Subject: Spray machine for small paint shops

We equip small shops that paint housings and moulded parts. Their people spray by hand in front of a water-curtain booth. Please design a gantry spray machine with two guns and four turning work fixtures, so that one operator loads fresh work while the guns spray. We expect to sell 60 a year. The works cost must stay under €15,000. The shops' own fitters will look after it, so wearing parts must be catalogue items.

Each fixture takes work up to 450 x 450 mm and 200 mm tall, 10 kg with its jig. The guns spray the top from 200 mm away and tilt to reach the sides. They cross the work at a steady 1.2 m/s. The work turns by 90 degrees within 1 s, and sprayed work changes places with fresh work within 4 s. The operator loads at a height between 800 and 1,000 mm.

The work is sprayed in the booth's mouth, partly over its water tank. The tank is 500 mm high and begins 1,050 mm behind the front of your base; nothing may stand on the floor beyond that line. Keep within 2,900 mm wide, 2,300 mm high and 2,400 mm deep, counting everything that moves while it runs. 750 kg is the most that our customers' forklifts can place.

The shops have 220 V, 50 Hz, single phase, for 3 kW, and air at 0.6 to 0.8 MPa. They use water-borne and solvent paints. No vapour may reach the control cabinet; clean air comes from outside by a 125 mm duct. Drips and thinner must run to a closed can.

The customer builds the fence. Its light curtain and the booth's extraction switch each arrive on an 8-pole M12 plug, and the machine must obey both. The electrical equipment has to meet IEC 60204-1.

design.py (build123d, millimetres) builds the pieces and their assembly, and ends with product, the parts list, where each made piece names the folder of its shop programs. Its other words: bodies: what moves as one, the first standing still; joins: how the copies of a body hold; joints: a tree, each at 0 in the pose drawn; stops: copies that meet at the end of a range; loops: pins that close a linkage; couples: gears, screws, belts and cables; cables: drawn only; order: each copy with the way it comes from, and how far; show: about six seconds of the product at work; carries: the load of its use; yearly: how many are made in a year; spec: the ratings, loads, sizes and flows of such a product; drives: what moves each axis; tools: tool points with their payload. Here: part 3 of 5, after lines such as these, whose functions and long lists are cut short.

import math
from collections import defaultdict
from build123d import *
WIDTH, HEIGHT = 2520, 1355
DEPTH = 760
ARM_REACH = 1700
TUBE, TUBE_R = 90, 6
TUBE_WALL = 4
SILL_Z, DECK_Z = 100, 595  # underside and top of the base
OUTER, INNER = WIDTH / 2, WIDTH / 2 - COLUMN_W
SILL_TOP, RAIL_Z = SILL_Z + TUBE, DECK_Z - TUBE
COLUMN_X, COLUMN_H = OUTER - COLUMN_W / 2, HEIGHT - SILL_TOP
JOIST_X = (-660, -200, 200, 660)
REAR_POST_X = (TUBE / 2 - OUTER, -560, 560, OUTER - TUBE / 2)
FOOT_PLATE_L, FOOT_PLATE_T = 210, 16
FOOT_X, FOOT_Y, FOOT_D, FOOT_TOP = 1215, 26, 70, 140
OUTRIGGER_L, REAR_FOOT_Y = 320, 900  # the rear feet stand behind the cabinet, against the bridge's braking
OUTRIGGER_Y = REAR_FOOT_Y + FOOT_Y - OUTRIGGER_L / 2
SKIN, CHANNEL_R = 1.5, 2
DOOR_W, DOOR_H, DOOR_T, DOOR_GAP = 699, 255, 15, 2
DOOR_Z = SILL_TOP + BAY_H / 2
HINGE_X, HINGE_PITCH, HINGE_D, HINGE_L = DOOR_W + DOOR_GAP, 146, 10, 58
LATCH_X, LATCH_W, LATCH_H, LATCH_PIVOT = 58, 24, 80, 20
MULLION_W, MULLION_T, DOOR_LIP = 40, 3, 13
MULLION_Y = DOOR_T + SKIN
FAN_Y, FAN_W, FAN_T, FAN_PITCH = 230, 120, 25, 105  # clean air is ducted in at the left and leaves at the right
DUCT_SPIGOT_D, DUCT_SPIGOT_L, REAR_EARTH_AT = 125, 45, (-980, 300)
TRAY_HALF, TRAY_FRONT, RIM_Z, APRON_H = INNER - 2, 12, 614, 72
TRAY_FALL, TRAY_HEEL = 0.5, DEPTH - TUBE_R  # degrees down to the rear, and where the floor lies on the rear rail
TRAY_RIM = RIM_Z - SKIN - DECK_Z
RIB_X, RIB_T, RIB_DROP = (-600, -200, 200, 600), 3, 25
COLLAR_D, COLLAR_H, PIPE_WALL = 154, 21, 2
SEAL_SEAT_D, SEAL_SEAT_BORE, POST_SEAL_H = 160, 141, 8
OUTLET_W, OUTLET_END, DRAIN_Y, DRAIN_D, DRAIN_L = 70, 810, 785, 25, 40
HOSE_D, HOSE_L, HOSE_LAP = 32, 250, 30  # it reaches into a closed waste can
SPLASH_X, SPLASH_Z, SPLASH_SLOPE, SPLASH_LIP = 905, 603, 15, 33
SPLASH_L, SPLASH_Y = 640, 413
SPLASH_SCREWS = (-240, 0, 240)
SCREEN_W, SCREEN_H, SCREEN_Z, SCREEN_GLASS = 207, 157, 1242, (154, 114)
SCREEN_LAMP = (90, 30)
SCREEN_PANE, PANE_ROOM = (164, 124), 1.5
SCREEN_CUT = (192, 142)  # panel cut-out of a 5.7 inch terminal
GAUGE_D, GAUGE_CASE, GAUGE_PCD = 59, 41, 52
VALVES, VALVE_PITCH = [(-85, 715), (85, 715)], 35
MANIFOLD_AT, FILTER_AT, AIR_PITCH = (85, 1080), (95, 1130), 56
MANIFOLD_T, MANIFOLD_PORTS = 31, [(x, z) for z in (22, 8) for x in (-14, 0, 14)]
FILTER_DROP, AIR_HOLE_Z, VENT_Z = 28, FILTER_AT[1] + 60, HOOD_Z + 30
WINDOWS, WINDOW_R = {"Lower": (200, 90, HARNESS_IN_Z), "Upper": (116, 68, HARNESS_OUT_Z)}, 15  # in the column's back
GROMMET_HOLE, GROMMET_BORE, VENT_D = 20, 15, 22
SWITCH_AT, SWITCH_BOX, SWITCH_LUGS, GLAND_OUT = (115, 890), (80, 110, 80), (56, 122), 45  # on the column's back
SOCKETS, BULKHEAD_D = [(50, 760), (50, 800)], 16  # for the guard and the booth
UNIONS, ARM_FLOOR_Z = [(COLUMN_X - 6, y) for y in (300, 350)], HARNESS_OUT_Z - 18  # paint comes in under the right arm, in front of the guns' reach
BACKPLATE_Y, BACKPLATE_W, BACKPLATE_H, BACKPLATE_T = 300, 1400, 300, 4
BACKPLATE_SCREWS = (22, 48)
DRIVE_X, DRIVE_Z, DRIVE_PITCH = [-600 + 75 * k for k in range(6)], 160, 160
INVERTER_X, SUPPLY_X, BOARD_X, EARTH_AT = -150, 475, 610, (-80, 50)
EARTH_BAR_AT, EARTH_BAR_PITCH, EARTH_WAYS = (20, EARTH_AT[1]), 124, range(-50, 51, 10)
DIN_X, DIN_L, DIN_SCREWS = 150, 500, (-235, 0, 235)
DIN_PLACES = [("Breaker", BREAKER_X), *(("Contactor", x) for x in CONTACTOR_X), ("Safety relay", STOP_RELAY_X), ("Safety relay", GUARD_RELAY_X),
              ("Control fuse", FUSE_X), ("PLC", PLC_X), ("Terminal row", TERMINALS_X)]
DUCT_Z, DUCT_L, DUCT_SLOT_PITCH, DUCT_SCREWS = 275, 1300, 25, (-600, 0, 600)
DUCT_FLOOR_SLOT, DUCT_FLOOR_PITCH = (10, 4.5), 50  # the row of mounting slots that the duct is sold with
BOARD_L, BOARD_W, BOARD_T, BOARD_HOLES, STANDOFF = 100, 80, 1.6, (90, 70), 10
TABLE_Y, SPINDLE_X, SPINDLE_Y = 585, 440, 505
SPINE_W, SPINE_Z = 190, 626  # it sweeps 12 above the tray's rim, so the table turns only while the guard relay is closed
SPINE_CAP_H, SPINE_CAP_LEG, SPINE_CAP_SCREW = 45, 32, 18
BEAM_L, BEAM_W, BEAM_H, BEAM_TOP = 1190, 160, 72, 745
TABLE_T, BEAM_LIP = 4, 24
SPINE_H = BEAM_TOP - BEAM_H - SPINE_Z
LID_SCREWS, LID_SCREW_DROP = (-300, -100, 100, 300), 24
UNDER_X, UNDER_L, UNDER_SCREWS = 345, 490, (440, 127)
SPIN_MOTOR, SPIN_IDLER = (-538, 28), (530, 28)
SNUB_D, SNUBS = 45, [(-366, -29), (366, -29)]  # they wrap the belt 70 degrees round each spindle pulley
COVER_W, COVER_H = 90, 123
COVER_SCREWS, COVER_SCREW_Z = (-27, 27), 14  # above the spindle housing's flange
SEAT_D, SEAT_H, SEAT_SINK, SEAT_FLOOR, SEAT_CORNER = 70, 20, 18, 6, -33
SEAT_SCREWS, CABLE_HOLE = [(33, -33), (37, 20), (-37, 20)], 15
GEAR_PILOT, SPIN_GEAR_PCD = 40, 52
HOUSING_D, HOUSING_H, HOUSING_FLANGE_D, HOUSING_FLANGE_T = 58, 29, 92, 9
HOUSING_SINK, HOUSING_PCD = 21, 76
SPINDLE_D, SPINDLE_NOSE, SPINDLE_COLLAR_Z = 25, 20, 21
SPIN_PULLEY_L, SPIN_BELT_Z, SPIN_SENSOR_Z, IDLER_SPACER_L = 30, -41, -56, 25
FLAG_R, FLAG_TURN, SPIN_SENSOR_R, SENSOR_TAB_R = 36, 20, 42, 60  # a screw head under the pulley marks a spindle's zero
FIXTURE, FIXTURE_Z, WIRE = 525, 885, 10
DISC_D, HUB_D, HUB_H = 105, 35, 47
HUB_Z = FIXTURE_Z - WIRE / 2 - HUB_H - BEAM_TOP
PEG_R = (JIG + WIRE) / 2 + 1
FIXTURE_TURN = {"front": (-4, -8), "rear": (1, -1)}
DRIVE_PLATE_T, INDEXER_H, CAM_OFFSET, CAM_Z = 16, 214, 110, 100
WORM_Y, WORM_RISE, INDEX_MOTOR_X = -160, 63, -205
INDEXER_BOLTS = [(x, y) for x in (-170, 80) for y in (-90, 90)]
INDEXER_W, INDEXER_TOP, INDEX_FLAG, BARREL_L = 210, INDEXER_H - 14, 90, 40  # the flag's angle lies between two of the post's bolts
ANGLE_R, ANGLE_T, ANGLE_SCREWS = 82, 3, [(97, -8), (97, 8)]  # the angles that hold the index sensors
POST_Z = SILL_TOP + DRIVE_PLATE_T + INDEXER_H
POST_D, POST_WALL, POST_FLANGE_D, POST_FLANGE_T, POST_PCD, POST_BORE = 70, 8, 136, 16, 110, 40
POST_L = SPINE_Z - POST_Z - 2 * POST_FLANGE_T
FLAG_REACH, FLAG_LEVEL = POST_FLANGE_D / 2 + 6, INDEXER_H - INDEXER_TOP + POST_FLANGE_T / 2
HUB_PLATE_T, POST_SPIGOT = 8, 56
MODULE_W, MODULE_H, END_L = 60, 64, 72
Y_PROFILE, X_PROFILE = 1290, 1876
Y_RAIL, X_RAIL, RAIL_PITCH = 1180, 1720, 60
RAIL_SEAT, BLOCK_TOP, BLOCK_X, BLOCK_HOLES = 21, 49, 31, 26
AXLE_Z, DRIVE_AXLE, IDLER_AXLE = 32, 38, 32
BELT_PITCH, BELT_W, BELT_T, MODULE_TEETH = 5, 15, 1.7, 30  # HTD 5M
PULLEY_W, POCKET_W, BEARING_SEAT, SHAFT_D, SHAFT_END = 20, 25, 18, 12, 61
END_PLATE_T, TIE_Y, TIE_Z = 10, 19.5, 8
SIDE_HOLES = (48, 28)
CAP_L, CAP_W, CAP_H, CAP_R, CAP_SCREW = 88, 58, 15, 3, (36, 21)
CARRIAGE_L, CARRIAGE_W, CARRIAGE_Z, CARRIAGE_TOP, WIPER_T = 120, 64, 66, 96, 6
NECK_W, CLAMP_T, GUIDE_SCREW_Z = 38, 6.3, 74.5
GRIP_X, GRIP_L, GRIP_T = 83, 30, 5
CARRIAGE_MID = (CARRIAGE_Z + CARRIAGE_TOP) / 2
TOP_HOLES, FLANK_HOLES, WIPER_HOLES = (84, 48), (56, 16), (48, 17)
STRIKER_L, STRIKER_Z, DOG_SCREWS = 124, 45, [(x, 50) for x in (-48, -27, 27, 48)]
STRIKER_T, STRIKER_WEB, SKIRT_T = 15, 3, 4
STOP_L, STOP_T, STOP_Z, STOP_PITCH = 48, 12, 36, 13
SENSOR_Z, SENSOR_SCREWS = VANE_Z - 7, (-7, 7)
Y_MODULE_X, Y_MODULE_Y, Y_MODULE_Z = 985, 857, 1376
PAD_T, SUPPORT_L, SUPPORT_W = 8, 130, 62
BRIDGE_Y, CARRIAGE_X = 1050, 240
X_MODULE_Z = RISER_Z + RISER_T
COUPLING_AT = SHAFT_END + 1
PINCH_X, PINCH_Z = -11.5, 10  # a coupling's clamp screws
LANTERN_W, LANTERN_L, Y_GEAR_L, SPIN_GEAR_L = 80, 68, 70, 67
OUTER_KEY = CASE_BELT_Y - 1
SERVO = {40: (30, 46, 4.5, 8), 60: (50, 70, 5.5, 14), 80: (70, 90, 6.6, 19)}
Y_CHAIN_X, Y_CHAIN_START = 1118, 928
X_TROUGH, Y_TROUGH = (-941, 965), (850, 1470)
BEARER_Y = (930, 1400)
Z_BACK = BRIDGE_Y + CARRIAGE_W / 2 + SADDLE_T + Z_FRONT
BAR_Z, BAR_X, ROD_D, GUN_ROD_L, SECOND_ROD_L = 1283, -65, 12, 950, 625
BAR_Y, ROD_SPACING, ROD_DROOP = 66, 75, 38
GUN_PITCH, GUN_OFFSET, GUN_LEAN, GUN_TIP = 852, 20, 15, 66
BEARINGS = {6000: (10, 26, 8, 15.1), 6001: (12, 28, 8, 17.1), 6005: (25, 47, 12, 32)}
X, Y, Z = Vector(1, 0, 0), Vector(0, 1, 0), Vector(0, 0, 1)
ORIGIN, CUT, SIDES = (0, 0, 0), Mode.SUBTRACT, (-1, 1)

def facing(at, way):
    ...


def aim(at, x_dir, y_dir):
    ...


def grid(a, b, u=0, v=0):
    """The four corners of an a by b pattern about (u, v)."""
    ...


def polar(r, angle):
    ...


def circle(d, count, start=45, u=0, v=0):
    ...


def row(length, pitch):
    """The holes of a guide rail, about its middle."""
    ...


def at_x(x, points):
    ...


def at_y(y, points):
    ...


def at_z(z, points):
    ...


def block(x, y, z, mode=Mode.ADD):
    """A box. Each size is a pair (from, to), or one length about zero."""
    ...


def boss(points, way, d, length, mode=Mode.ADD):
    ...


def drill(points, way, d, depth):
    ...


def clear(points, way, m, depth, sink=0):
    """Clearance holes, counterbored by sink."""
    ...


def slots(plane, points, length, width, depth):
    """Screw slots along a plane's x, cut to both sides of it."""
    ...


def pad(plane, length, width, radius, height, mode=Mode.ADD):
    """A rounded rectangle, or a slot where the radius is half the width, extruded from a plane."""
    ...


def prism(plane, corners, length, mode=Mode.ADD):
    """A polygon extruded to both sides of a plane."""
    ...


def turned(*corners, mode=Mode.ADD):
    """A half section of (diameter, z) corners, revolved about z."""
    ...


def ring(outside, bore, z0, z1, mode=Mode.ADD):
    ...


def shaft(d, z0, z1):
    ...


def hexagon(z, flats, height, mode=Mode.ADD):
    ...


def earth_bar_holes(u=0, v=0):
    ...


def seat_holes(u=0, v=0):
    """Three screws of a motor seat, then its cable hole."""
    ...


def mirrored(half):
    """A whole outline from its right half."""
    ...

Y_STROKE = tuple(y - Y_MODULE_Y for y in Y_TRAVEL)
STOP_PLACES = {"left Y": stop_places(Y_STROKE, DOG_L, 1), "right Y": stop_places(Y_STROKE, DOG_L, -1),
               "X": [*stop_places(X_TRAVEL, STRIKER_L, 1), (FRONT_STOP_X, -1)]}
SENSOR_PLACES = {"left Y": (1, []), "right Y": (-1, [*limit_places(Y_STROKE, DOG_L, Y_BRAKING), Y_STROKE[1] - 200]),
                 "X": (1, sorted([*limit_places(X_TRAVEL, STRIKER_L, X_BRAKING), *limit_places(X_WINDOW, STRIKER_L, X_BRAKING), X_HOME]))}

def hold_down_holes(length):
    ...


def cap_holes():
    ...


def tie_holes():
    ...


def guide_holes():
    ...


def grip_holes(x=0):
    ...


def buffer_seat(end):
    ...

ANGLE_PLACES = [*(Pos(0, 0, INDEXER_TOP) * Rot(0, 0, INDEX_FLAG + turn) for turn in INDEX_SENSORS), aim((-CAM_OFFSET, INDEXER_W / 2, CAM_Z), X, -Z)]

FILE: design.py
def make_paint_nipple():
    with BuildPart() as p:
        hexagon(0, 17, 9)
        ring(12, 0, 9, 20)
        drill([ORIGIN], Z, 4, 20)
    return p.part


def make_foot():
    with BuildPart() as p:
        turned((0, 0), (FOOT_D, 0), (FOOT_D, 6), (56, 18), (32, 24), (28, 36), (16, 40), (16, FOOT_TOP), (0, FOOT_TOP))
    return p.part


def hinge_half(way):
    """Half a barrel about z, without the wing that is welded on."""
    turned((0, 0), (HINGE_D, 0), (HINGE_D, way * (HINGE_L / 2 - 2)), (HINGE_D - 4, way * HINGE_L / 2), (0, way * HINGE_L / 2))


def make_hinge_pin(hand):
    with BuildPart() as p:
        hinge_half(-1)
        block((hand * 2, hand * 9), (3, HINGE_D / 2 + 0.5), (3 - HINGE_L / 2, -3))
        boss([ORIGIN], Z, 6, 18)
    return p.part


def make_hinge_socket(hand):
    with BuildPart() as p:
        hinge_half(1)
        block((-hand * 2, -hand * 9), (3, HINGE_D / 2 + 0.5), (3, HINGE_L / 2 - 3))
        drill([ORIGIN], Z, 6.15, 20)
    return p.part


def make_latch():
    with BuildPart() as p:
        pad(Plane.XY, LATCH_W, LATCH_H, 2, 4)
        pad(Plane((0, 13, 3)), LATCH_W - 7, 44, 1, 1, CUT)
        pad(Plane((0, -22, 4)), LATCH_W - 8, 15, 1, 1.5)
        pad(Plane.XY.offset(-DOOR_T - 2), LATCH_W - 4, LATCH_H - 6, 1, DOOR_T + 2)
        drill([(0, LATCH_PIVOT, -2)], -Z, 8.1, 20)
        drill([(0, -LATCH_PIVOT, -6)], -Z, 4, 20)
    return p.part


def make_latch_stirrup():
    with BuildPart() as p:
        block(LATCH_W + 2, 14, (-DOOR_T - 4, -SKIN))
        block(LATCH_W - 2, 14, (-DOOR_T - 2, 0), CUT)
        clear([ORIGIN], -Z, 4, 30)
    return p.part


def make_latch_tongue():
    with BuildPart() as p:
        boss([(0, 0, -3)], -Z, 8, MULLION_Y + 1)
        pad(Plane((-21, 0, -MULLION_Y - MULLION_T - 3.6)), 58, 16, 8, 3)  # 0.6 clear of the welded mullion
    return p.part


def make_screen():
    with BuildPart() as p:
        pad(Plane.XY, SCREEN_W, SCREEN_H, 3, 6)
        boss([(*SCREEN_LAMP, 6)], Z, 4, 0.6)
        block(*SCREEN_GLASS, (4, 6), CUT)
        block(*(side + 2 * PANE_ROOM for side in SCREEN_PANE), (1, 4), CUT)
        pad(Plane.XY.offset(-45), SCREEN_CUT[0] - 0.6, SCREEN_CUT[1] - 0.6, 3, 45)
    return p.part


def make_screen_glass():
    with BuildPart() as p:
        block(*SCREEN_PANE, (2, 3))
    return p.part


def make_screen_gasket():
    with BuildPart() as p:
        block(*(side + 2 * PANE_ROOM for side in SCREEN_PANE), (1, 4))
        block(*SCREEN_PANE, (2.25, 2.75), CUT)  # the pane squeezes both lips
        block(*SCREEN_GLASS, (1, 4), CUT)
    return p.part


def make_screen_clip():
    with BuildPart() as p:
        block(10, 16, (-22, 0))
    return p.part


def make_push_button():
    with BuildPart() as p:
        turned((0, -16), (22, -16), (22, 0), (28, 0), (28, 8), (23, 10), (22, 12), (0, 13))
    return p.part


def make_stop_button():
    with BuildPart() as p:
        turned((0, -16), (22, -16), (22, 0), (29, 0), (29, 11), (20, 11), (20, 20), (40, 20), (40, 32), (30, 38), (0, 39))
    return p.part


def make_main_switch():
    with BuildPart() as p:
        pad(Plane.XY, 64, 64, 5, 6)
        boss([(0, 0, 6)], Z, 38, 6)
        pad(Plane.XY.offset(12), 44, 10, 5, 18)
    return p.part


GLAND_SEAT = (0, -SWITCH_BOX[1] / 2, GLAND_OUT)


def make_switch_box():  # the contacts inside are left off
    width, height, depth = SWITCH_BOX
    with BuildPart() as p:
        pad(Plane.XY, width, height, 6, depth)
        pad(Plane.XY, SWITCH_LUGS[0] + 12, SWITCH_LUGS[1] + 12, 4, 3)
        clear(at_z(0, grid(*SWITCH_LUGS)), Z, 4, 3)
        drill([GLAND_SEAT], Y, 20, 12)
        drill([ORIGIN], Z, GROMMET_HOLE + 10, 6)
    return p.part


def make_interlock_socket():
    with BuildPart() as p:
        hexagon(0, 19, 4)
        turned((0, -12), (BULKHEAD_D, -12), (BULKHEAD_D, 4), (15, 4), (15, 16), (12, 16), (12, 7), (8, 7), (8, 15), (0, 15))  # IEC 61076-2-101, M12
    return p.part


def make_paint_union():
    with BuildPart() as p:
        hexagon(0, 19, 5)
        turned((0, -21), (13, -21), (13, -10), (BULKHEAD_D, -10), (BULKHEAD_D, 5), (12, 5), (12, 15), (0, 15))
        drill([(0, 0, 15)], -Z, 4, 36)
    return p.part


def make_contact_block():
    """With the ring that screws on a 22 mm barrel from behind."""
    with BuildPart() as p:
        ring(29, 22, -16, 0)
        block(30, 40, (-46, -16))
        drill(at_z(-46, grid(15, 28)), Z, 6, 3)
    return p.part


def make_gland():
    with BuildPart() as p:
        hexagon(0, 25, 5)
        turned((0, -9), (20, -9), (20, 5), (24, 5), (24, 20), (17, 26), (0, 26))
        drill([(0, 0, -10)], Z, 12.2, 40)
    return p.part


def make_ring_nut(thread, flats):
    with BuildPart() as p:
        hexagon(0, flats, 6)
        ring(flats * 1.1, thread, 0, 6, Mode.INTERSECT)
    return p.part


def make_regulator():
    with BuildPart() as p:
        pad(Plane.XY.offset(-42), 40, 40, 6, 42)
        turned((0, 0), (30, 0), (30, 10), (24, 10), (24, 12), (29, 12), (27, 34), (23, 37), (0, 37))
        drill(at_z(14, circle(31, 10)), Z, 4.6, 25)
        drill([(s * 20 - 4, 0, -28) for s in SIDES], X, 6.2, 8)
    return p.part


def make_gauge():
    with BuildPart() as p:
        turned((0, -38), (12, -38), (12, -24), (GAUGE_CASE, -24), (GAUGE_CASE, 0), (GAUGE_D, 0), (GAUGE_D, 2), (46, 2), (45, 6), (43, 6), (43, 2), (0, 2))
        clear(at_z(0, circle(GAUGE_PCD, 3, 90)), Z, 3, 2)
        boss([(0, 0, 2)], Z, 4, 3)
        prism(Plane.XY.offset(4.5), [polar(17, 215), polar(7, 25), polar(7, 45)], 0.6)  # pointer
    return p.part


def make_gauge_dial():
    with BuildPart() as p:
        ring(43, 4, 2, 3.5)
        with BuildSketch(Plane.XY.offset(3.5)):
            with PolarLocations(18, 11, -45, 270, endpoint=True):
                Rectangle(4, 0.6)
        extrude(amount=-0.3, mode=CUT)
    return p.part


def make_valve():
    with BuildPart() as p:
        block(44, 27, (0, 20))
        block(22, (13.5, 52), (0, 22))
        clear([(s * VALVE_PITCH / 2, 0, 0) for s in SIDES], Z, 3, 20)
        drill([(s * 8, -13.5, 9) for s in SIDES], Y, 8, 8)
    return p.part


def make_manifold():
    with BuildPart() as p:
        block(68, 20, (0, MANIFOLD_T))
        clear([(s * AIR_PITCH / 2, 0, 0) for s in SIDES], Z, 4, MANIFOLD_T)
        for points, tube in ((at_y(-10, MANIFOLD_PORTS[:4]), 6), (at_y(-10, MANIFOLD_PORTS[4:]), 4), ([(0, 2, 8)], 8)):
            drill(points, Y, tube + 0.2, 8)
    return p.part

def make_air_filter():
    with BuildPart() as p:
        block(68, 20, (0, 3))
        block((-21, 57), (-FILTER_DROP - 18, 18 - FILTER_DROP), (0, 46))
        boss([(0, -FILTER_DROP, 25)], -Y, 36, 88)
        boss([(0, -FILTER_DROP, 25)], -Y, 10, 102)
        pad(Plane((39, -FILTER_DROP, 46)), 32, 10, 5, 14)  # the shut-off's handle
        boss([(57, -FILTER_DROP, 25)], X, 12, 24)  # the shop's air hose plugs on here
        drill([(x, -FILTER_DROP, 25) for x in (-29, 65)], X, 8.2, 16)
        clear([(s * AIR_PITCH / 2, 0, 0) for s in SIDES], Z, 4, 3)
    return p.part


def make_panel_unit(width, depth):
    """A drive or supply that stands on the backplate by two lugs, with vents on top and plugs in front."""
    with BuildPart() as p:
        block(width, DRIVE_PITCH + 14, (0, 3))
        block(width, DRIVE_PITCH - 16, (0, depth))
        for y in (-45, 0, 45):
            block(14, (y - 16, y + 16), (depth, depth + 8))
        with Locations((0, DRIVE_PITCH / 2 - 8, depth / 2)):
            with GridLocations(8, 1, int(width // 9), 1):
                Box(3, 4, depth - 20, mode=CUT)
        clear([(0, s * DRIVE_PITCH / 2, 0) for s in SIDES], Z, 4, 3)
    return p.part


def make_din_rail():  # EN 60715, 35 x 7.5
    with BuildPart() as p:
        prism(Plane.YZ, mirrored([(13.5, 0), (13.5, 6.5), (17.5, 6.5), (17.5, 7.5), (12.5, 7.5), (12.5, 1)]), DIN_L)
        clear([(x, 0, 0) for x in DIN_SCREWS], Z, 4, 1)
    return p.part


def make_rail_unit(width, height, depth):
    """A device that clips on the DIN rail, with a terminal step above and below."""
    with BuildPart() as p:
        block(width, height, (4, depth * 0.7))
        block(width, height * 0.55, (8, depth))
        block(width, 35, (6.5, 7.5), CUT)
        block(width, 33.8, (4, 6.5), CUT)
        count = int(width // 11)
        drill([((k - (count - 1) / 2) * 11, s * height * 0.39, depth * 0.7) for k in range(count) for s in SIDES], -Z, 5.5, 4)
    return p.part


def make_wire_duct():
    with BuildPart() as p:
        block(DUCT_L, 30, (0, 50))
        block(DUCT_L, 26, (2, 50), CUT)
        with Locations((0, 0, 35)):
            with GridLocations(DUCT_SLOT_PITCH, 1, DUCT_L // DUCT_SLOT_PITCH - 1, 1):
                Box(15, 30, 40, mode=CUT)
        slots(Plane.XY, [(x, 0) for x in range(DUCT_SCREWS[0], DUCT_SCREWS[-1] + 1, DUCT_FLOOR_PITCH)], *DUCT_FLOOR_SLOT, 2)
    return p.part


def make_lock_washer():
    with BuildPart() as p:
        ring(8, 4.3, 0, 0.5)
        drill(at_z(0, circle(8, 8)), Z, 1.4, 0.5)
    return p.part


def make_earth_lug():
    with BuildPart() as p:
        pad(Plane((-5, 0, 0)), 18, 8, 4, 0.8)
        boss([(-7, 0, 2.5)], -X, 5, 8)
        drill([ORIGIN], Z, 4.3, 0.8)
    return p.part


def make_cable_bush():
    with BuildPart() as p:
        ring(CABLE_HOLE + 0.3, CABLE_HOLE - 2, 0, TABLE_T + SEAT_H)
        ring(CABLE_HOLE + 3, CABLE_HOLE - 2, -1.5, 0)
    return p.part


def make_grommet():
    hole, bore, wall = GROMMET_HOLE, GROMMET_BORE, TUBE_WALL
    with BuildPart() as p:
        turned((bore, -2.2), (hole + 7, -2.2), (hole + 7, 0), (hole, 0), (hole, wall), (hole + 1.6, wall), (hole - 1, wall + 3), (bore, wall + 3))
    return p.part


def make_edge_trim(length, width, _):
    with BuildPart() as p:
        for z in (-1.5, TUBE_WALL):
            pad(Plane.XY.offset(z), length + 10, width + 10, WINDOW_R + 5, 1.5)
        pad(Plane.XY, length, width, WINDOW_R, TUBE_WALL)
        pad(Plane.XY.offset(-1.5), length - 3, width - 3, WINDOW_R - 1.5, TUBE_WALL + 3, CUT)
    return p.part


def make_drain_hose():
    with BuildPart() as p:
        ring(HOSE_D, DRAIN_D - 0.8, -HOSE_L, 0)
    return p.part


def make_post_seal():
    bore, top = POST_FLANGE_D - 0.6, POST_SEAL_H
    with BuildPart() as p:
        turned((bore, top), (bore, 2.5), (bore + 12, -0.8), (bore + 14, 0.4), (bore + 5, 3.4), (bore + 13, 3.4), (bore + 13, top))
    return p.part


def make_hose_clip():
    with BuildPart() as p:
        ring(HOSE_D + 0.6, HOSE_D - 0.8, 0, 9)
        boss([(HOSE_D / 2 + 4, -9, 4.5)], Y, 8, 22)
    return p.part


def make_earth_stud():
    with BuildPart() as p:
        turned((0, 0), (5.5, 0), (5.5, 1), (4, 1), (4, 10), (0, 10))
    return p.part


def make_earth_bar():
    with BuildPart() as p:
        block(EARTH_BAR_PITCH + 14, 12, (0, 10))
        clear(at_z(0, earth_bar_holes()), Z, 4, 10)
        drill([(x, 0, 10) for x in EARTH_WAYS], -Z, 4.4, 7)
        boss([(x, 6, 6) for x in EARTH_WAYS], Y, 6, 3)  # the heads of its clamp screws
    return p.part


def make_fan_filter():  # the mat behind its grille is left off
    with BuildPart() as p:
        pad(Plane.XY, FAN_W, FAN_W, 5, 2)
        pad(Plane.XY, 96, 112, 5, 9)
        with GridLocations(1, 11, 1, 9):
            Box(88, 7, 20, mode=CUT)
        clear(at_z(0, grid(FAN_PITCH, FAN_PITCH)), Z, 4, 2)
    return p.part


def make_airflow_switch():
    with BuildPart() as p:
        add(make_fan_filter())
        block(34, (-FAN_W / 2, 18 - FAN_W / 2), (0, 14))
    return p.part


def make_duct_spigot():  # EN 1506, 125
    with BuildPart() as p:
        pad(Plane.XY, FAN_W + 20, FAN_W + 20, 5, 1)
        boss([ORIGIN], Z, DUCT_SPIGOT_D - 1, DUCT_SPIGOT_L)
        drill([ORIGIN], Z, DUCT_SPIGOT_D - 3, DUCT_SPIGOT_L)
        clear(at_z(0, grid(FAN_PITCH, FAN_PITCH)), Z, 4, 1)
    return p.part


def make_standoff():
    with BuildPart() as p:
        hexagon(0, 5.5, STANDOFF)
        boss([ORIGIN], -Z, 3, 6)
        drill([(0, 0, STANDOFF)], -Z, 3, 7)
    return p.part


def make_fan():  # frame and impeller as one
    with BuildPart() as p:
        pad(Plane.XY, FAN_W, FAN_W, 5, FAN_T)
        ring(115, 42, 0, FAN_T, CUT)
        with BuildSketch():
            with PolarLocations(39, 7):
                Rectangle(42, 14, rotation=12)
        extrude(amount=3)
        clear(at_z(0, grid(FAN_PITCH, FAN_PITCH)), Z, 4, FAN_T)
    return p.part


def make_block_sensor():
    with BuildPart() as p:
        block(22, (-11, 0), 12)
        clear([(x, 0, 0) for x in SENSOR_SCREWS], -Y, 3, 11)
    return p.part


def make_barrel_sensor():
    with BuildPart() as p:
        shaft(8, 0, BARREL_L)
    return p.part


def make_junction_box():
    with BuildPart() as p:
        pad(Plane.XY.offset(-28), 58, MODULE_W, 3, 28)
        clear([(0, s * TIE_Y, -28) for s in SIDES], Z, 5, 28, 24)
    return p.part


# ---------------------------------------------------------------- where each copy goes, and in which order

PLACES, BODIES = defaultdict(list), defaultdict(list, frame=[])
EARTHS = {}  # the lug of each part that has an earth wire
JOINS, JOINTS, COUPLES, STOPS, LOOPS, DRIVES, CABLES = [], [], [], [], [], [], []


def numbers(vector):
    return [round(v, 4) + 0.0 for v in vector]


def join(kind, copy, *others):
    JOINS.extend([copy, other, kind] for other in others)


class Bench:
    """A frame of reference in which copies are placed on a body, with the list of steps that fits them."""

    def __init__(self, place=Location(), body="frame", steps=None):
        self.place, self.body, self.steps = place, body, [] if steps is None else steps

    def at(self, place=Location(), body=None):
        """The same steps, from another place or on another body."""
        return Bench(self.place * place, body or self.body, self.steps)

    def aside(self, place=Location(), body=None):
        """A subassembly with steps of its own."""
        return Bench(self.place * place, body or self.body)

    def point(self, at=ORIGIN):
        return numbers((self.place * Pos(*at)).position)

    def way(self, way):
        return numbers((self.place * Pos(*way)).position - self.place.position)

    def copy(self, piece, place=Location(), body=None):
        PLACES[piece].append(self.place * place)
        name = f"{piece}-{len(PLACES[piece])}"
        BODIES[body or self.body].append(name)
        return name

    def fit(self, names, *moves):
        """One step; the moves lead from the copies' place outward."""
        if len(moves) > 1:
            self.steps.append({"put": names, "path": [self.way(move) for move in moves]})
        else:
            self.steps.append({"put": names, "from": self.way(moves[0].normalized()), "travel": round(moves[0].length)})
        return names

    def put(self, piece, place, *moves, **joins):
        name = self.copy(piece, place)
        self.fit([name], *moves)
        for kind, others in joins.items():
            join(kind, name, *others)
        return name

    def thread_in(self, piece, place, how="threaded"):
        name = self.copy(piece, place)
        self.steps.append({"put": [name], "in_place": how})
        return name

    def mount(self, name, group, *moves):
        self.steps.append({"group": name, "steps": group.steps})
        self.fit(["@" + name], *moves)

    def screws(self, m, length, points, way, kind="Cap", well=2):
        """Screws whose heads bear at the points and face that way. Those in the gantry and the table are set with medium thread locker."""
        return self.fit([self.copy(f"{kind} screw M{m}x{length}", facing(p, way)) for p in points], way * (length + well))

    def nuts(self, m, points, way):
        self.fit([self.copy(f"Nut M{m}", facing(p, way)) for p in points], way * 3 * m)

    def earth(self, name, host=None, stud="Earth stud"):
        """A lug that points along -x, on a stud welded to the host, or else under a screw of its own."""
        seat_z = 1 if host else 0
        if host:
            self.put(stud, Location(), Z * 25, weld=[host])
        self.put("Lock washer", Pos(0, 0, seat_z), Z * 25)
        EARTHS[name] = self.at(Pos(0, 0, seat_z + 0.5))
        EARTHS[name].put("Earth lug", Location(), Z * 25)
        if host:
            self.put("Nut M4", Pos(0, 0, seat_z + 1.3), Z * 25)
        else:
            self.screws(4, 8, [(0, 0, 1.3)], Z, "Button")

    def barrel_sensor(self, nut_z, *moves):
        """Its face lies on z = 0; it is screwed in to a gap of 1 and locked."""
        self.put("Barrel sensor", Location(), Z * 25, *moves)
        self.put("Sensor nut", Pos(0, 0, nut_z), Z * (BARREL_L + 3 - nut_z), *moves)

    def bearing(self, size, z, way, inner, outer, travel=40):
        """A bearing on the z axis from z along way; inner and outer are the (copy, body) that its rings are pressed to."""
        rings = [self.copy(f"{name} ring {size}", facing((0, 0, z), way), body) for name, (_, body) in (("Inner", inner), ("Outer", outer))]
        for name, (mate, _) in zip(rings, (inner, outer)):
            join("press", name, mate)
        self.fit(rings, way * travel)

    def hinge(self, moves, on=None, at=ORIGIN, axis=Z, name=None, **more):
        JOINTS.append({"name": name or moves, "type": "hinge", "on": on or self.body, "moves": moves, "at": self.point(at), "axis": self.way(axis), **more})

    def coupling(self, piece, travel):
        return self.put(piece, Location(), Z * travel)

    def pinch(self, *sides):
        self.screws(4, 12, [(PINCH_X, 4, s * PINCH_Z) for s in sides], Y)


def gear(follows, drive, ratio, *between):
    COUPLES.append({"follows": follows, "drive": drive, "ratio": ratio, "between": list(between), "unit": True})


def belted(follows, drive, belt_copy, *between, **more):
    COUPLES.append({"follows": follows, "drive": drive, "between": list(between), "belt": belt_copy, **more})


def driven(joint, by, rated, peak, speed, **more):
    DRIVES.append({"joint": joint, "by": by, "rated": rated, "peak": peak, "speed": speed, **more})


def build_frame(b):
    """MIG-welded tube, with the thin skins stitched in. The four module pads are set from one jig."""
    half, up = TUBE / 2, Z * 150
    low, high, top = SILL_Z + half, RAIL_Z + half, HEIGHT - half
    front = b.put("Sill", Pos(0, half, low), up)
    sides = {s: b.put("Side sill", aim((s * (OUTER - half), DEPTH / 2, low), Y * s, X * -s), up, weld=[front]) for s in SIDES}
    rear = b.put("Rear sill", aim((0, DEPTH - half, low), -X, -Y), up, weld=sides.values())
    joists = [b.put("Joist", aim((x, DEPTH / 2, low), Y, -X), up, weld=[front, rear]) for x in JOIST_X]
    for k in (-1, 0, 1):
        b.put("Foot plate", aim((k * (OUTER - FOOT_PLATE_L / 2), half, SILL_Z - FOOT_PLATE_T / 2), X * (k or 1), Y) * Pos(0, 0, -FOOT_PLATE_T / 2), Z * -40, weld=[front])
    for s in SIDES:
        b.put("Outrigger", Pos(s * FOOT_X, OUTRIGGER_Y, SILL_Z - FOOT_PLATE_T), Z * -40, weld=[sides[s], rear])
    b.put("Floor sheet", Pos(0, DEPTH / 2, SILL_Z - SKIN), Z * -40, weld=[*sides.values(), *joists])
    b.put("Drive plate", Pos(0, TABLE_Y, SILL_TOP), up, weld=joists[1:3])
    middle = SILL_TOP + COLUMN_H / 2
    outer = b.put("Outer post", aim((half - OUTER, half, middle), Z, X), up, weld=[front, sides[-1]])
    inner = b.put("Inner post", aim((-INNER - half, half, middle), Z, -X), up, weld=[front])
    head = b.put("End tube", aim((-COLUMN_X, half, top), X, -Z), up, weld=[outer, inner])
    for y, way in ((TUBE_R + SKIN, -Y), (TUBE - TUBE_R, Y)):
        b.put("Column infill", aim((-COLUMN_X, y, middle - half), X, Z), way * 60, weld=[outer, inner])
    column = b.put("Control column", Pos(COLUMN_X, 0, 0), up, weld=[front])
    back = b.put("Column back", Pos(COLUMN_X, TUBE - TUBE_WALL, 0), up, weld=[column])
    b.put("Column cap", Pos(COLUMN_X, half, HEIGHT - TUBE_WALL), up, weld=[column, back])
    posts = [b.put("Rear post", aim((x, DEPTH - half, DOOR_Z), Z, X), up, weld=[rear]) for x in REAR_POST_X]
    rails = [b.put("Front rail", Pos(0, half, high), Y * -150, weld=[inner, column]), b.put("Rear rail", aim((0, DEPTH - half, high), -X, -Y), up, weld=posts)]
    for s, upright, post in ((-1, outer, posts[0]), (1, back, posts[-1])):
        side = b.put("Side rail", aim((s * (OUTER - half), DEPTH / 2 + half, high), Y, X * -s), up, weld=[upright, rails[1]])
        joist = b.put("Joist", aim((s * (INNER - half), DEPTH / 2, high), Y, X), up, weld=rails)
        b.put("Side skin", side_place(s, DEPTH / 2), X * s * 60, weld=[sides[s], side, post])
        b.put("Deck sheet", Pos(s * (COLUMN_X - half), DEPTH / 2, DECK_Z - TUBE_R - SKIN), up, weld=[side, joist])
    panel = b.put("Front panel", aim((0, 0, DOOR_Z), X, -Z), Y * -60, weld=[front, rails[0]])
    mullion = b.put("Mullion", aim((0, MULLION_Y, DOOR_Z), X, -Z), Y * 150, weld=[panel])
    for s, root in ((-1, head), (1, back)):
        arms = [b.put("Arm tube", aim((s * x, ARM_REACH / 2 + half, top), Y, X * s * k), up, weld=[root]) for x, k in ((INNER + half, 1), (OUTER - half, -1))]
        b.put("End tube", aim((s * COLUMN_X, ARM_REACH - half, top), -X, -Y), up, weld=arms)
        for end in SIDES:
            b.put("Module pad", support_place(s, end, HEIGHT), up, weld=arms[:1])
    b.put("Arm floor", Pos(COLUMN_X, ARM_REACH / 2, ARM_FLOOR_Z), up, weld=arms)
    bearers = [b.put("Trough bearer", Pos(COLUMN_X, y, HEIGHT), up, weld=arms) for y in BEARER_Y]
    b.put("Arm trough", aim((Y_CHAIN_X, sum(Y_TROUGH) / 2, HEIGHT + PAD_T), Y, -X), up, weld=bearers)
    for s, hand in ((-1, "Left"), (1, "Right")):
        for k in SIDES:
            b.put(f"{hand} hinge pin", hinge_place(s, k), Y * -40, weld=[panel])
    b.fit([b.copy("Foot", Pos(s * FOOT_X, y, 0)) for s in SIDES for y in (FOOT_Y, REAR_FOOT_Y)], Z * -60)
    b.at(Pos(JOIST_X[2], TUBE + 35, SILL_TOP)).earth("frame", joists[2])
    return rails


def side_place(side, y):
    """On the inside of a side skin, with z outward."""
    return aim((side * (OUTER - TUBE_R - SKIN), y, DOOR_Z), Y, Z * side)


def support_place(side, end, z):
    return aim((side * Y_MODULE_X, Y_MODULE_Y + end * (Y_PROFILE / 2 + END_L + 4 - SUPPORT_L / 2), z), Y * end, X * -end)


def hinge_place(side, k):
    return Pos(side * HINGE_X, -HINGE_D / 2 - 0.5, DOOR_Z + k * HINGE_PITCH / 2)


def build_doors(b):
    for s, hand, stop, first in ((-1, "Left", "Mullion-1", {"latch": 90, "right door": 90}), (1, "Right", "Left door-1", {"latch": 90})):
        g = b.aside(body=f"{hand.lower()} door")
        door = g.put(f"{hand} door", aim((s * (DOOR_W + DOOR_GAP) / 2, 0, DOOR_Z), X, -Z), Y * -40)
        for k in SIDES:
            g.put(f"{hand} hinge socket", hinge_place(s, k), Y * -40, weld=[door])
        g.at(aim((s * (DOOR_W - 60), SKIN, DOOR_Z), Z, X)).earth(g.body, door)
        b.at(hinge_place(s, 0)).hinge(g.body, axis=Z * s, range=[0, 180], holds_by="hand", lifts_off=True, after=first)
        STOPS.append({"joint": g.body, "at": 0, "between": [door, stop]})
        if s > 0:
            latch = g.at(aim((LATCH_X, 0, DOOR_Z), X, Z))
            latch.put("Latch", Location(), Z * 40)
            latch.put("Latch stirrup", Pos(0, -LATCH_PIVOT, 0), Z * -40)
            latch.screws(4, 8, [(0, -LATCH_PIVOT, -DOOR_T - 4)], -Z, "Button")
            latch.hinge("latch", at=(0, LATCH_PIVOT, 0), axis=-Z, range=[0, 90], holds_by=["Latch-1", "Latch tongue-1"])  # its handle is not drawn apart
        b.mount(g.body, g, Z * 20, Y * -100)
        b.steps[-1]["turn"] = {"at": b.at(hinge_place(s, 0)).point(), "axis": numbers(Z * s), "angle": 90}
    b.at(latch.place, "latch").put("Latch tongue", Pos(0, LATCH_PIVOT, 0), Z * -40)


def build_indexer(b):
    i = b.at(Pos(0, TABLE_Y, SILL_TOP + DRIVE_PLATE_T))
    cam_place, motor_place = Pos(-CAM_OFFSET, 0, CAM_Z), aim((INDEX_MOTOR_X, WORM_Y, CAM_Z + WORM_RISE), Y, Z)
    g = i.aside()
    _, turret, cam, _, motor, rotor = g.fit([
        g.copy("Indexer"), g.copy("Indexer turret", body="table"), g.copy("Indexer cam", cam_place, "index cam"), g.copy("Index reducer", cam_place * Pos(0, WORM_Y, 0)),
        g.copy("Index motor", motor_place), g.copy("Index rotor", motor_place, "index rotor")], Z * 50)
    for a in map(g.at, ANGLE_PLACES):
        a.put("Sensor angle", Location(), Z * 50)
        a.screws(5, 12, at_z(ANGLE_T, ANGLE_SCREWS), Z, well=50)
        a.at(facing((FLAG_REACH + 1, 0, FLAG_LEVEL), X)).barrel_sensor(ANGLE_R + ANGLE_T - FLAG_REACH - 1)
    i.mount("indexer", g, Y * 450)
    i.screws(10, 30, at_z(16, INDEXER_BOLTS), Z, well=INDEXER_H)
    i.hinge("table", at=(0, 0, INDEXER_H), name="index", range=[0, 180])
    i.at(cam_place).hinge("index cam", axis=Y)
    i.at(motor_place).hinge("index rotor")
    gear("index cam", "index", 1.5, cam, turret)  # the mean over the 270 degrees in which the cam indexes; it dwells in the other 90
    gear("index rotor", "index cam", 100, rotor, cam)
    driven("index", [motor, rotor], 180, 360, 55, brake=True)  # 2.79 N m x 100 x 0.55 x 1.5 x 0.8, at 1370 rpm; means over the swing of 3.3 s
    g = b.aside(Pos(0, TABLE_Y, POST_Z), "table")
    foot = g.put("Post foot", Pos(0, 0, POST_FLANGE_T) * Rot(180, 0, 0), Z * 50)
    tube = g.put("Post tube", Pos(0, 0, POST_FLANGE_T), Z * 50, weld=[foot])
    g.put("Post head", Pos(0, 0, POST_FLANGE_T + POST_L), Z * 50, weld=[tube])
    g.at(Rot(0, 0, INDEX_FLAG)).screws(6, 12, [(POST_FLANGE_D / 2, 0, POST_FLANGE_T / 2)], X)
    b.mount("post", g, Z * 250)
    for x, y in circle(POST_PCD, 6, 0):
        b.at(g.place, "table").put("Cap screw M8x25", Pos(x, y, POST_FLANGE_T), Z * 30, Vector(x, y, 0))


def build_electrics(b):
    g = b.aside(Pos(0, BACKPLATE_Y, SILL_TOP))
    g.put("Backplate", Location(), Z * 50)
    f, out = g.at(aim(ORIGIN, X, Z)), Z * 60
    units = [("Large servo drive", DRIVE_X[0]), *(("Servo drive", x) for x in DRIVE_X[1:]), ("Inverter", INVERTER_X), ("Power supply", SUPPLY_X)]
    f.fit([f.copy(piece, Pos(x, DRIVE_Z, 0)) for piece, x in units], out)
    f.screws(4, 8, [(x, DRIVE_Z + s * DRIVE_PITCH / 2, 3) for _, x in units for s in SIDES], Z, "Button")
    rail = f.put("DIN rail", Pos(DIN_X, DRIVE_Z, 0), out)
    f.put("Wire duct", Pos(0, DUCT_Z, 0), out)
    f.screws(4, 8, [(DIN_X + x, DRIVE_Z, 1) for x in DIN_SCREWS] + [(x, DUCT_Z, 2) for x in DUCT_SCREWS], Z, "Button", well=50)
    f.at(Pos(*EARTH_AT, 0)).earth("backplate")
    f.put("Earth bar", Pos(*EARTH_BAR_AT, 0), out)
    f.screws(4, 16, at_z(10, earth_bar_holes(*EARTH_BAR_AT)), Z)
    for piece, x in DIN_PLACES:
        f.put(piece, Pos(x, DRIVE_Z, 0), out, snap=[rail])
    holes = grid(*BOARD_HOLES, BOARD_X, DRIVE_Z)
    f.fit([f.copy("Standoff", Pos(*hole, 0)) for hole in holes], out)
    f.put("Relay board", Pos(BOARD_X, DRIVE_Z, STANDOFF), out)
    f.screws(3, 8, at_z(STANDOFF + BOARD_T, holes), Z, "Button")
    b.mount("backplate", g, Z * 500)
    b.screws(4, 8, [(x, BACKPLATE_Y - y, SILL_TOP + BACKPLATE_T) for x in JOIST_X for y in BACKPLATE_SCREWS], Z, "Button")


TRAY_FLOOR = Pos(0, TRAY_HEEL, DECK_Z) * Rot(-TRAY_FALL, 0, 0) * Pos(0, -TRAY_HEEL, 0)
DRAIN_HOSE = TRAY_FLOOR * Pos(0, DRAIN_Y, HOSE_LAP - DRAIN_L)


def build_tray(b, rails):
    """TIG-welded."""
    g = b.aside()
    floor = g.at(TRAY_FLOOR)
    tray = floor.put("Tray", Location(), Z * 50)
    for s in SIDES:
        g.put("Tray end", aim((s * (TRAY_HALF - SKIN / 2), 0, DECK_Z), Y, Z), X * s * 30, weld=[tray], rests=rails)
    g.put("Tray apron", Pos(0, 0, RIM_Z), Z * 80, weld=[tray])
    ribs = [g.put("Tray rib", aim((x, 0, DECK_Z), Y, Z), Z * -80, weld=[tray]) for x in RIB_X]
    collar = g.put("Tray collar", Pos(0, TABLE_Y, DECK_Z), Z * 50, weld=[tray])
    g.put("Seal seat", Pos(0, TABLE_Y, DECK_Z + COLLAR_H), Z * 50, weld=[collar])
    floor.put("Outlet wall", aim((0, OUTLET_END, TRAY_RIM / 2), Z, -X), Z * 50, weld=[tray])
    floor.put("Drain", Pos(0, DRAIN_Y, -DRAIN_L), Z * -50, weld=[tray])
    g.at(aim((RIB_X[2] - RIB_T / 2, TUBE + 110, DECK_Z - RIB_DROP / 2), Y, -Z)).earth("tray", ribs[2], "Stainless earth stud")
    b.mount("tray", g, Z * 200)
    b.at(body="table").put("Post seal", Pos(0, TABLE_Y, SPINE_Z - POST_SEAL_H), Z * 30, press=["Post head-1"])
    for s in SIDES:
        b.put("Splash plate", aim((s * SPLASH_X, SPLASH_Y, SPLASH_Z), X * s, Y * s) * Rot(0, -SPLASH_SLOPE, 0), Z * 200)
        b.screws(4, 8, [(s * (OUTER + SKIN), SPLASH_Y + y, RAIL_Z + TUBE / 2) for y in SPLASH_SCREWS], X * s, "Button")


def build_spindle(b, body, turn):
    """b stands on the beam's top, on the spindle's axis."""
    g = b.aside()
    s = g.at(Rot(0, 0, turn), body)
    housing = g.put("Spindle housing", Location(), Z * 50)
    spindle = s.copy("Spindle")
    width = BEARINGS[6005][2]
    g.bearing(6005, SPINDLE_COLLAR_Z - width, Z, (spindle, body), (housing, "table"))
    s.fit([spindle], Z * 100)
    g.bearing(6005, width - HOUSING_SINK, -Z, (spindle, body), (housing, "table"), 60)
    g.put("Spindle seal", Pos(0, 0, HOUSING_H - 7), Z * 130, press=[housing])
    b.mount(body, g, Z * 80)
    b.screws(6, 12, at_z(-TABLE_T, circle(HOUSING_PCD, 4)), -Z, well=BEAM_H)
    s = b.at(Rot(0, 0, turn), body)
    s.put("Spindle key", aim((SPINDLE_D / 2 - 4, 0, -HOUSING_SINK - SPIN_PULLEY_L / 2), Z, -Y), X * 10, Z * -70)
    wheel = s.put("Spindle pulley", Pos(0, 0, SPIN_BELT_Z), Z * -70)
    s.screws(6, 12, [(*polar(FLAG_R, FLAG_TURN), SPIN_BELT_Z - PULLEY_W / 2)], -Z, well=BEAM_H)
    s.put("Spindle circlip", facing((0, 0, -HOUSING_SINK - SPIN_PULLEY_L), -Z), Z * -40)
    b.hinge(body)
    return wheel


SPIN_ZERO = Pos(-SPINDLE_X, 0, 0) * Rot(0, 0, FLAG_TURN)


def build_spin_drive(b, station, beam):
    spin, twin, output, rotor_body, idler_body = (f"{station} {part}" for part in ("spin", "twin spindle", "spin output", "spin rotor", "spin idler"))
    g = b.aside(Pos(*SPIN_MOTOR, -SEAT_SINK))
    motor_place = Pos(0, 0, SPIN_GEAR_L) * Rot(0, 180, 0)
    _, carrier, motor, rotor = g.fit([g.copy("Spin reducer", Rot(180, 0, 0)), g.copy("Spin carrier", Rot(180, 0, 0), output), g.copy("Spin motor", motor_place), g.copy("Spin rotor", motor_place, rotor_body)], Z * 50)
    g.put("Motor seat", Pos(0, 0, SEAT_SINK), Z * -90)
    g.screws(5, 12, at_z(-SEAT_FLOOR, circle(SPIN_GEAR_PCD, 4)), -Z)
    o = g.at(Pos(0, 0, SPIN_BELT_Z + SEAT_SINK), output)
    pinion = o.put("Spin pinion", Location(), Z * -50)
    o.screws(4, 6, [(0, 13, 14)], Y, "Set")
    b.mount(f"{station} spin motor", g, Z * 80)
    b.screws(5, 12, at_z(-TABLE_T, seat_holes(*SPIN_MOTOR)[:3]), -Z, well=BEAM_H)
    b.put("Motor cable bush", Pos(*seat_holes(*SPIN_MOTOR)[3], -TABLE_T), Z * -100, press=[beam])
    g.hinge(output)
    g.hinge(rotor_body, at=(0, 0, SPIN_GEAR_L))
    g = b.aside(Pos(*SPIN_MOTOR, 0))
    cover = g.put("Motor cover", Location(), Z * 50)
    g.put("Motor cover lid", Pos(0, 0, COVER_H - SKIN), Z * 50, weld=[cover])
    b.mount(f"{station} motor cover", g, Z * 140)
    b.screws(4, 8, [(SPIN_MOTOR[0] + COVER_W / 2, SPIN_MOTOR[1] + y, COVER_SCREW_Z) for y in COVER_SCREWS], X, "Button")
    wheels = [build_spindle(b.at(Pos(s * SPINDLE_X, 0, 0)), body, turn) for s, body, turn in zip(SIDES, (spin, twin), FIXTURE_TURN[station])]
    i = b.at(Pos(*SPIN_IDLER, 0))
    i.put("Idler spacer", Pos(0, 0, -TABLE_T - IDLER_SPACER_L), Z * -90)
    idler, _ = i.fit([i.copy("Spin idler", Pos(0, 0, SPIN_BELT_Z), idler_body), i.copy("Spin idler core", Pos(0, 0, SPIN_BELT_Z))], Z * -70)
    i.screws(10, 70, [(0, 0, SPIN_BELT_Z - 12)], -Z)
    i.put("Washer M10", Location(), Z * 40)
    i.nuts(10, [(0, 0, 2)], Z)
    i.hinge(idler_body, at=(0, 0, SPIN_BELT_Z))
    band = b.thread_in("Spin belt", Pos(0, 0, SPIN_BELT_Z))
    for follower, wheel in ((twin, wheels[1]), (output, pinion), (idler_body, idler)):
        belted(follower, spin, band, wheel, wheels[0])
    for k, at in enumerate(SNUBS, 1):
        r, body = b.at(Pos(*at, SPIN_BELT_Z)), f"{station} snub roller {k}"
        roller, _ = r.fit([r.copy("Snub roller", body=body), r.copy("Snub roller core")], Z * -70)
        r.screws(10, 40, [(0, 0, -12)], -Z)
        r.hinge(body)
        belted(body, spin, band, roller, wheels[0], crossed=True)
    gear(rotor_body, output, 25, rotor, carrier)
    driven(spin, [motor, rotor], 12, 24, 360)  # 0.64 N m x 25 x 60 / 32 x 0.9 = 27, at 2810 rpm; the drive holds it to what the belt bears
    b.at(SPIN_ZERO * aim((SPIN_SENSOR_R, 0, SPIN_SENSOR_Z), Y, Z)).barrel_sensor(SENSOR_TAB_R + TABLE_T - SPIN_SENSOR_R, Y * -60)
    for s, body in zip(SIDES, (spin, twin)):
        g = b.aside(Pos(0, 0, -BEAM_H - SKIN))
        g.put("Beam cover", Pos(s * UNDER_X, 0, 0) * Rot(0, 0, 90 - 90 * s), Z * 50)
        g.put("Earthing brush", Pos(s * SPINDLE_X, 0, 0), Z * -40)
        g.put("Sensor nut", Pos(s * SPINDLE_X, 0, SKIN), Z * 30)
        b.mount(f"{body} cover", g, Z * -30)
        b.screws(4, 8, at_z(-BEAM_H - SKIN, grid(*UNDER_SCREWS, s * UNDER_X)), -Z, "Button")


STATIONS = {station: Pos(0, TABLE_Y, BEAM_TOP) * Rot(0, 0, turn) * Pos(0, -SPINDLE_Y, 0) for station, turn in (("front", 0), ("rear", 180))}


def build_table(b):
    g = b.aside(body="table")
    spine = g.put("Spine", Pos(0, TABLE_Y, SPINE_Z), Z * 50)
    plate = g.aside(Pos(0, TABLE_Y, SPINE_Z + TABLE_T))
    hub = plate.put("Hub plate", Location(), Z * 50, weld=[spine])
    plate.at(aim((45, 110, HUB_PLATE_T), Y, -X)).earth("table", hub, "Stainless earth stud")
    g.mount("hub plate", plate, Z * 150)
    for place in STATIONS.values():
        beam = g.put("Table beam", place, Z * 100, weld=[spine])
        g.at(place).put("Sensor tab", SPIN_ZERO * Pos(SENSOR_TAB_R, 0, 0), Z * -90, weld=[beam])
        for s, at in zip(SIDES, SNUBS):
            g.at(place).put("Snub post", Pos(*at, -TABLE_T - IDLER_SPACER_L), Z * -90, weld=[beam])
            g.at(place).put("Beam cap", aim((s * (BEAM_L / 2 - TABLE_T), 0, -BEAM_H / 2), Y * s, Z), X * s * 30, weld=[beam])
    for k, (station, place) in enumerate(STATIONS.items(), 1):
        build_spin_drive(g.at(place), station, f"Table beam-{k}")
        end = g.at(place * aim((0, -BEAM_W / 2, -BEAM_H - SPINE_H / 2), Z, X))
        end.put("Spine cap", Location(), Z * -50)
        for s in SIDES:
            end.screws(4, 8, [(0, s * (SPINE_W / 2 + SKIN), SPINE_CAP_SCREW)], Y * s, "Button")
    b.mount("table", g, Z * 100)
    t = b.at(Pos(0, TABLE_Y, 0), "table")
    t.screws(8, 25, at_z(SPINE_Z + TABLE_T + HUB_PLATE_T, circle(POST_PCD, 6, 0)), Z)
    t.put("Spine lid", aim((0, 0, BEAM_TOP + SKIN), Y, X), Z * 60)
    for s in SIDES:
        t.screws(4, 8, [(s * (SPINE_W / 2 + SKIN), y, BEAM_TOP + SKIN - LID_SCREW_DROP) for y in LID_SCREWS], X * s, "Button")


def build_fixtures(b):
    for station, place in STATIONS.items():
        for s, body, turn in zip(SIDES, (f"{station} spin", f"{station} twin spindle"), FIXTURE_TURN[station]):
            here = place * Pos(s * SPINDLE_X, 0, HUB_Z) * Rot(0, 0, turn)
            g, up = b.aside(here, body), Z * 30
            hub = g.put("Fixture hub", Location(), up)
            disc = g.put("Fixture disc", Pos(0, 0, HUB_H), up, weld=[hub])
            quarters, rims = [g.at(Pos(0, 0, HUB_H + WIRE / 2) * Rot(0, 0, 90 * k)) for k in range(4)], []
            for q in quarters:
                spoke = q.put("Short spoke", Rot(0, 0, -90) * Pos(DISC_D / 2, 0, 0), up, weld=[disc])
                rims.append(q.put("Fixture rim", Pos(0, (WIRE - FIXTURE) / 2, 0), up, weld=[spoke]))
                q.put("Fixture peg", Pos(0, -PEG_R, WIRE / 2), up, weld=[spoke])
            for k, q in enumerate(quarters):
                join("weld", rims[k], rims[k - 1])
                q.put("Long spoke", Rot(0, 0, -135) * Pos(DISC_D / 2, 0, 0) * Rot(90, 0, 0), up, weld=[disc, rims[k], rims[k - 1]])
            b.mount(f"{body} fixture", g, Z * 70)
            b.at(here, body).screws(6, 8, [(SPINDLE_NOSE / 2 - 1.5 + 8, 0, 18)], X, "Set")

def build_module(b, name, length, rail_length, x, kinds, moving, shaft_body, shaft_way, stroke=None):
    """A belt module along x with its carriage at x and its drive end at +x. Gives the drive shaft."""
    profile_kind, rail_kind, block_kind, belt_kind, shaft_kind, tint = kinds
    b.put(profile_kind, Location(), Z * 80)
    m = b.at(Pos(x, 0, 0), moving)
    b.put(rail_kind, Pos(0, 0, RAIL_SEAT), Z * 80)
    b.screws(4, 16, [(u, 0, RAIL_SEAT + 9.7) for u in row(rail_length, RAIL_PITCH)], Z)
    for s in SIDES:
        m.put(block_kind, Pos(s * BLOCK_X, 0, RAIL_SEAT), X * (length / 2 - x + 100))

    g = b.aside(Pos(length / 2, 0, 0))
    housing = g.put(f"{tint} drive block", Location(), Z * 80)
    d = g.at(aim((DRIVE_AXLE, 0, AXLE_Z), Z.cross(shaft_way), Z), shaft_body)
    for s in SIDES:
        d.at(body=b.body).put("Bore circlip", facing((0, 0, s * BEARING_SEAT), Z * -s), Z * s * 30)
    wheel = d.put("Drive pulley", Location(), Y * 70)
    keyed = d.aside()
    axle = keyed.put(shaft_kind, Location(), Z * 50)
    keyed.put("Pulley key", aim((SHAFT_D / 2 - 2.5, 0, 0), Z, -Y), X * 20)
    d.mount(f"{name} shaft", keyed, Z * 110)
    d.fit([d.copy("Set screw M4x12", facing((0, SHAFT_D / 2 + 12, 0), Y))], Y * 30)
    for s in SIDES:
        d.bearing(6001, s * BEARING_SEAT, Z * s, (axle, shaft_body), (housing, b.body), 60)
        d.put("Shaft circlip", facing((0, 0, s * (BEARING_SEAT + BEARINGS[6001][2])), Z * s), Z * s * 50)
    b.mount(f"{name} drive end", g, X * 50)
    b.screws(6, 40, at_x(length / 2 + 26, tie_holes()), X)

    e, idler_body = b.at(Pos(-length / 2, 0, 0) * Rot(0, 0, 180)), f"{name} idler"
    e.put(f"{tint} idler block", Location(), X * 50)
    g = e.aside(aim((IDLER_AXLE, 0, AXLE_Z), X, Z))
    idler = g.at(body=idler_body).put("Idler pulley", Location(), Z * 50)
    pin, shoulder = g.copy("Idler axle"), PULLEY_W / 2 - BEARINGS[6001][2]
    g.bearing(6001, -shoulder, -Z, (pin, b.body), (idler, idler_body))
    g.fit([pin], Z * 60)  # the first bearing's inner ring lies on a hollow anvil
    g.bearing(6001, shoulder, Z, (pin, b.body), (idler, idler_body))  # pressed on both rings at once, with axle and pulley on the anvil
    for s in SIDES:
        g.put("Shaft circlip", facing((0, 0, s * PULLEY_W / 2), Z * s), Z * s * 30)
    e.mount(idler_body, g, X * 80)
    g.hinge(idler_body)
    band = b.thread_in(belt_kind, aim((0, 0, AXLE_Z), X, Z))
    belted(idler_body, shaft_body, band, idler, wheel)
    e.put(f"{tint} end plate", Pos(END_L - END_PLATE_T, 0, 0), X * 30)
    e.screws(6, 80, at_x(END_L - 6, tie_holes()), X)
    e.screws(5, 40, [(END_L - 5.5, s * TIE_Y, AXLE_Z) for s in SIDES], X)  # these draw the idler out

    m.put("Belt clamp", Pos(0, 0, BLOCK_TOP), Z * 60)
    b.steps.insert(b.steps.index({"put": [band], "in_place": "threaded"}), b.steps.pop())
    carriage = m.put("Carriage", Location(), Z * 60)
    m.screws(4, 30, at_z(GUIDE_SCREW_Z, guide_holes()), Z)
    for s in SIDES:
        m.put("Belt grip", Pos(s * GRIP_X, 0, BLOCK_TOP + CLAMP_T), Z * 60)
        m.screws(4, 10, at_z(BLOCK_TOP + CLAMP_T + GRIP_T, grip_holes(s * GRIP_X)), Z, "Button", well=40)
        m.put("Carriage cap", aim((s * CARRIAGE_L / 2, 0, CARRIAGE_MID), Y * s, Z), X * s * 20)
        m.screws(3, 10, at_x(s * (CARRIAGE_L / 2 + WIPER_T - 3), grid(*WIPER_HOLES, v=CARRIAGE_MID)), X * s)
        c = b.at(aim((s * length / 2, 0, MODULE_H), X * s, Y * s))
        c.put("Pulley cap", Location(), Z * 30)
        c.screws(4, 16, at_z(CAP_H - 7, cap_holes()), Z)

    def flank(bench, u, side, width, z=0):
        return bench.at(aim((u, side * width / 2, z), X * -side, Y * -side))

    f = flank(m, 0, STOP_PLACES[name][-1][1], CARRIAGE_W)
    g = f.aside()
    g.put("Striker", Location(), Y * -30)
    dog = g.put("Dog", Pos(0, SKIRT_T - STRIKER_T, 0), Y * 30)
    g.screws(4, 12, at_y(-STRIKER_T, DOG_SCREWS), -Y, "Button")
    f.mount(f"{name} striker", g, Y * -30)
    f.screws(5, 12, at_y(-STRIKER_WEB, grid(*FLANK_HOLES, v=CARRIAGE_MID)), -Y)
    stops = [flank(b, u, side, MODULE_W, STOP_Z) for u, side in STOP_PLACES[name]]
    for wall in stops:
        wall.put("End stop", Location(), Y * -30)
        wall.screws(4, 12, [(k * STOP_PITCH, 5 - STOP_T, 0) for k in (-1, 0, 1)], -Y)
    side, places = SENSOR_PLACES[name]
    buffers = [wall.put("Stop buffer", facing(buffer_seat(s), X * s), X * s * 12) for s, wall in zip((-side, side), stops)]
    for wall in (flank(b, u, side, MODULE_W, SENSOR_Z) for u in places):
        wall.put("Block sensor", Location(), Y * -30)
        wall.screws(3, 16, [(u, -11, 0) for u in SENSOR_SCREWS], -Y, "Button")
    if stroke:
        joint = name[-1]
        STOPS.extend({"joint": joint, "at": end - x, "between": [{"X": "Saddle-1", "Y": dog}[joint], buffer]} for end, buffer in zip(stroke, buffers))
        JOINTS.append({"name": joint, "type": "slide", "on": b.body, "moves": moving, "at": m.point((0, 0, BLOCK_TOP)), "axis": b.way(X), "range": [end - x for end in stroke]})
        b.hinge(shaft_body, at=(length / 2 + DRIVE_AXLE, 0, AXLE_Z), axis=Y)
        belted(shaft_body, joint, band, wheel, carriage, ratio=360 / (MODULE_TEETH * BELT_PITCH))
    return axle


def build_y_axis(b):
    shafts = {}
    for s, name, profile, shaft_kind, stroke in ((1, "right Y", "Right profile", "Through shaft", Y_STROKE), (-1, "left Y", "Left profile", "Pulley shaft", None)):
        here = aim((s * Y_MODULE_X, Y_MODULE_Y, Y_MODULE_Z), Y, -X)
        g = b.aside(here)
        shafts[s] = build_module(g, name, Y_PROFILE, Y_RAIL, BRIDGE_Y - Y_MODULE_Y, (profile, "Y rail", "Y block", "Y belt", shaft_kind, "Bright"), "bridge", "cross shaft", -Y, stroke)
        b.fit([b.copy("Support block", support_place(s, end, HEIGHT + PAD_T)) for end in SIDES], Z * 50)
        if s < 0:  # the cross shaft goes on the right module, and the left module slides on to it
            line = b.at(Y_SHAFT, "cross shaft")
            ends = {k: line.at(aim((k * (Y_MODULE_X - COUPLING_AT), 0, 0), Y * -k, Z)) for k in SIDES}
            right = ends[1].coupling("Shaft coupling", 40)
            cross = line.put("Cross shaft", Location(), X * -40)
            left = ends[-1].coupling("Shaft coupling", -40)
            join("clamp", right, cross, shafts[1])
            join("clamp", left, cross, shafts[-1])
        b.mount(name, g, X * s * 40, Z * 100)
        b.at(here).screws(5, 40, at_z(RAIL_SEAT, hold_down_holes(Y_PROFILE)), Z)
    for end in ends.values():  # clamped without keys, once the bridge is square
        end.pinch(*SIDES)
    d = b.at(Y_SHAFT * aim((Y_MODULE_X + MODULE_W / 2, 0, 0), Y, Z))
    c = d.at(Pos(0, 0, COUPLING_AT - MODULE_W / 2), "cross shaft")
    c.put("Pulley key", aim((SHAFT_D / 2 - 2.5, 0, OUTER_KEY - COUPLING_AT), Z, -Y), X * 20)
    d.put("Lantern", Location(), Z * 80)
    d.screws(5, 40, at_z(30, grid(*SIDE_HOLES)), Z)
    sleeve = c.coupling("Jaw coupling", LANTERN_L)
    r = d.at(aim((0, 0, LANTERN_L), X, -Y))
    motor_place = Pos(0, 0, -Y_GEAR_L)
    _, carrier, motor, rotor = r.fit([r.copy("Y reducer"), r.copy("Y carrier", body="cross shaft"), r.copy("Y motor", motor_place), r.copy("Y rotor", motor_place, "Y rotor")], Z * -60)
    for x, y in circle(SERVO[80][1], 4):
        r.put("Cap screw M6x20", facing((x, y, -9), -Z), Z * -22, Vector(x, y, 0) * 0.4, Z * -260)
    c.pinch(*SIDES)
    join("clamp", sleeve, shafts[1], carrier)
    r.at(motor_place).hinge("Y rotor")
    gear("Y rotor", "cross shaft", 5, rotor, carrier)
    driven("Y", [motor, rotor], 600, 900, 1500)  # 3.18 N m x 5 x 0.9 on pulleys of 150 mm a turn, at 3000 rpm; the peak is limited to what the 12 mm shaft bears


Y_SHAFT = Pos(0, Y_MODULE_Y + Y_PROFILE / 2 + DRIVE_AXLE, Y_MODULE_Z + AXLE_Z)
X_MODULE = Pos(0, BRIDGE_Y, X_MODULE_Z)
Z_SLIDE = Pos(CARRIAGE_X, Z_BACK, 0)
GUN_BAR = Z_SLIDE * Pos(BAR_X, BAR_Y, BAR_Z)
GUNS = [GUN_BAR * Pos(s * GUN_PITCH / 2, 0, 0) * Rot(GUN_LEAN, 0, 0) * Pos(0, -GUN_OFFSET, 0) for s in SIDES]
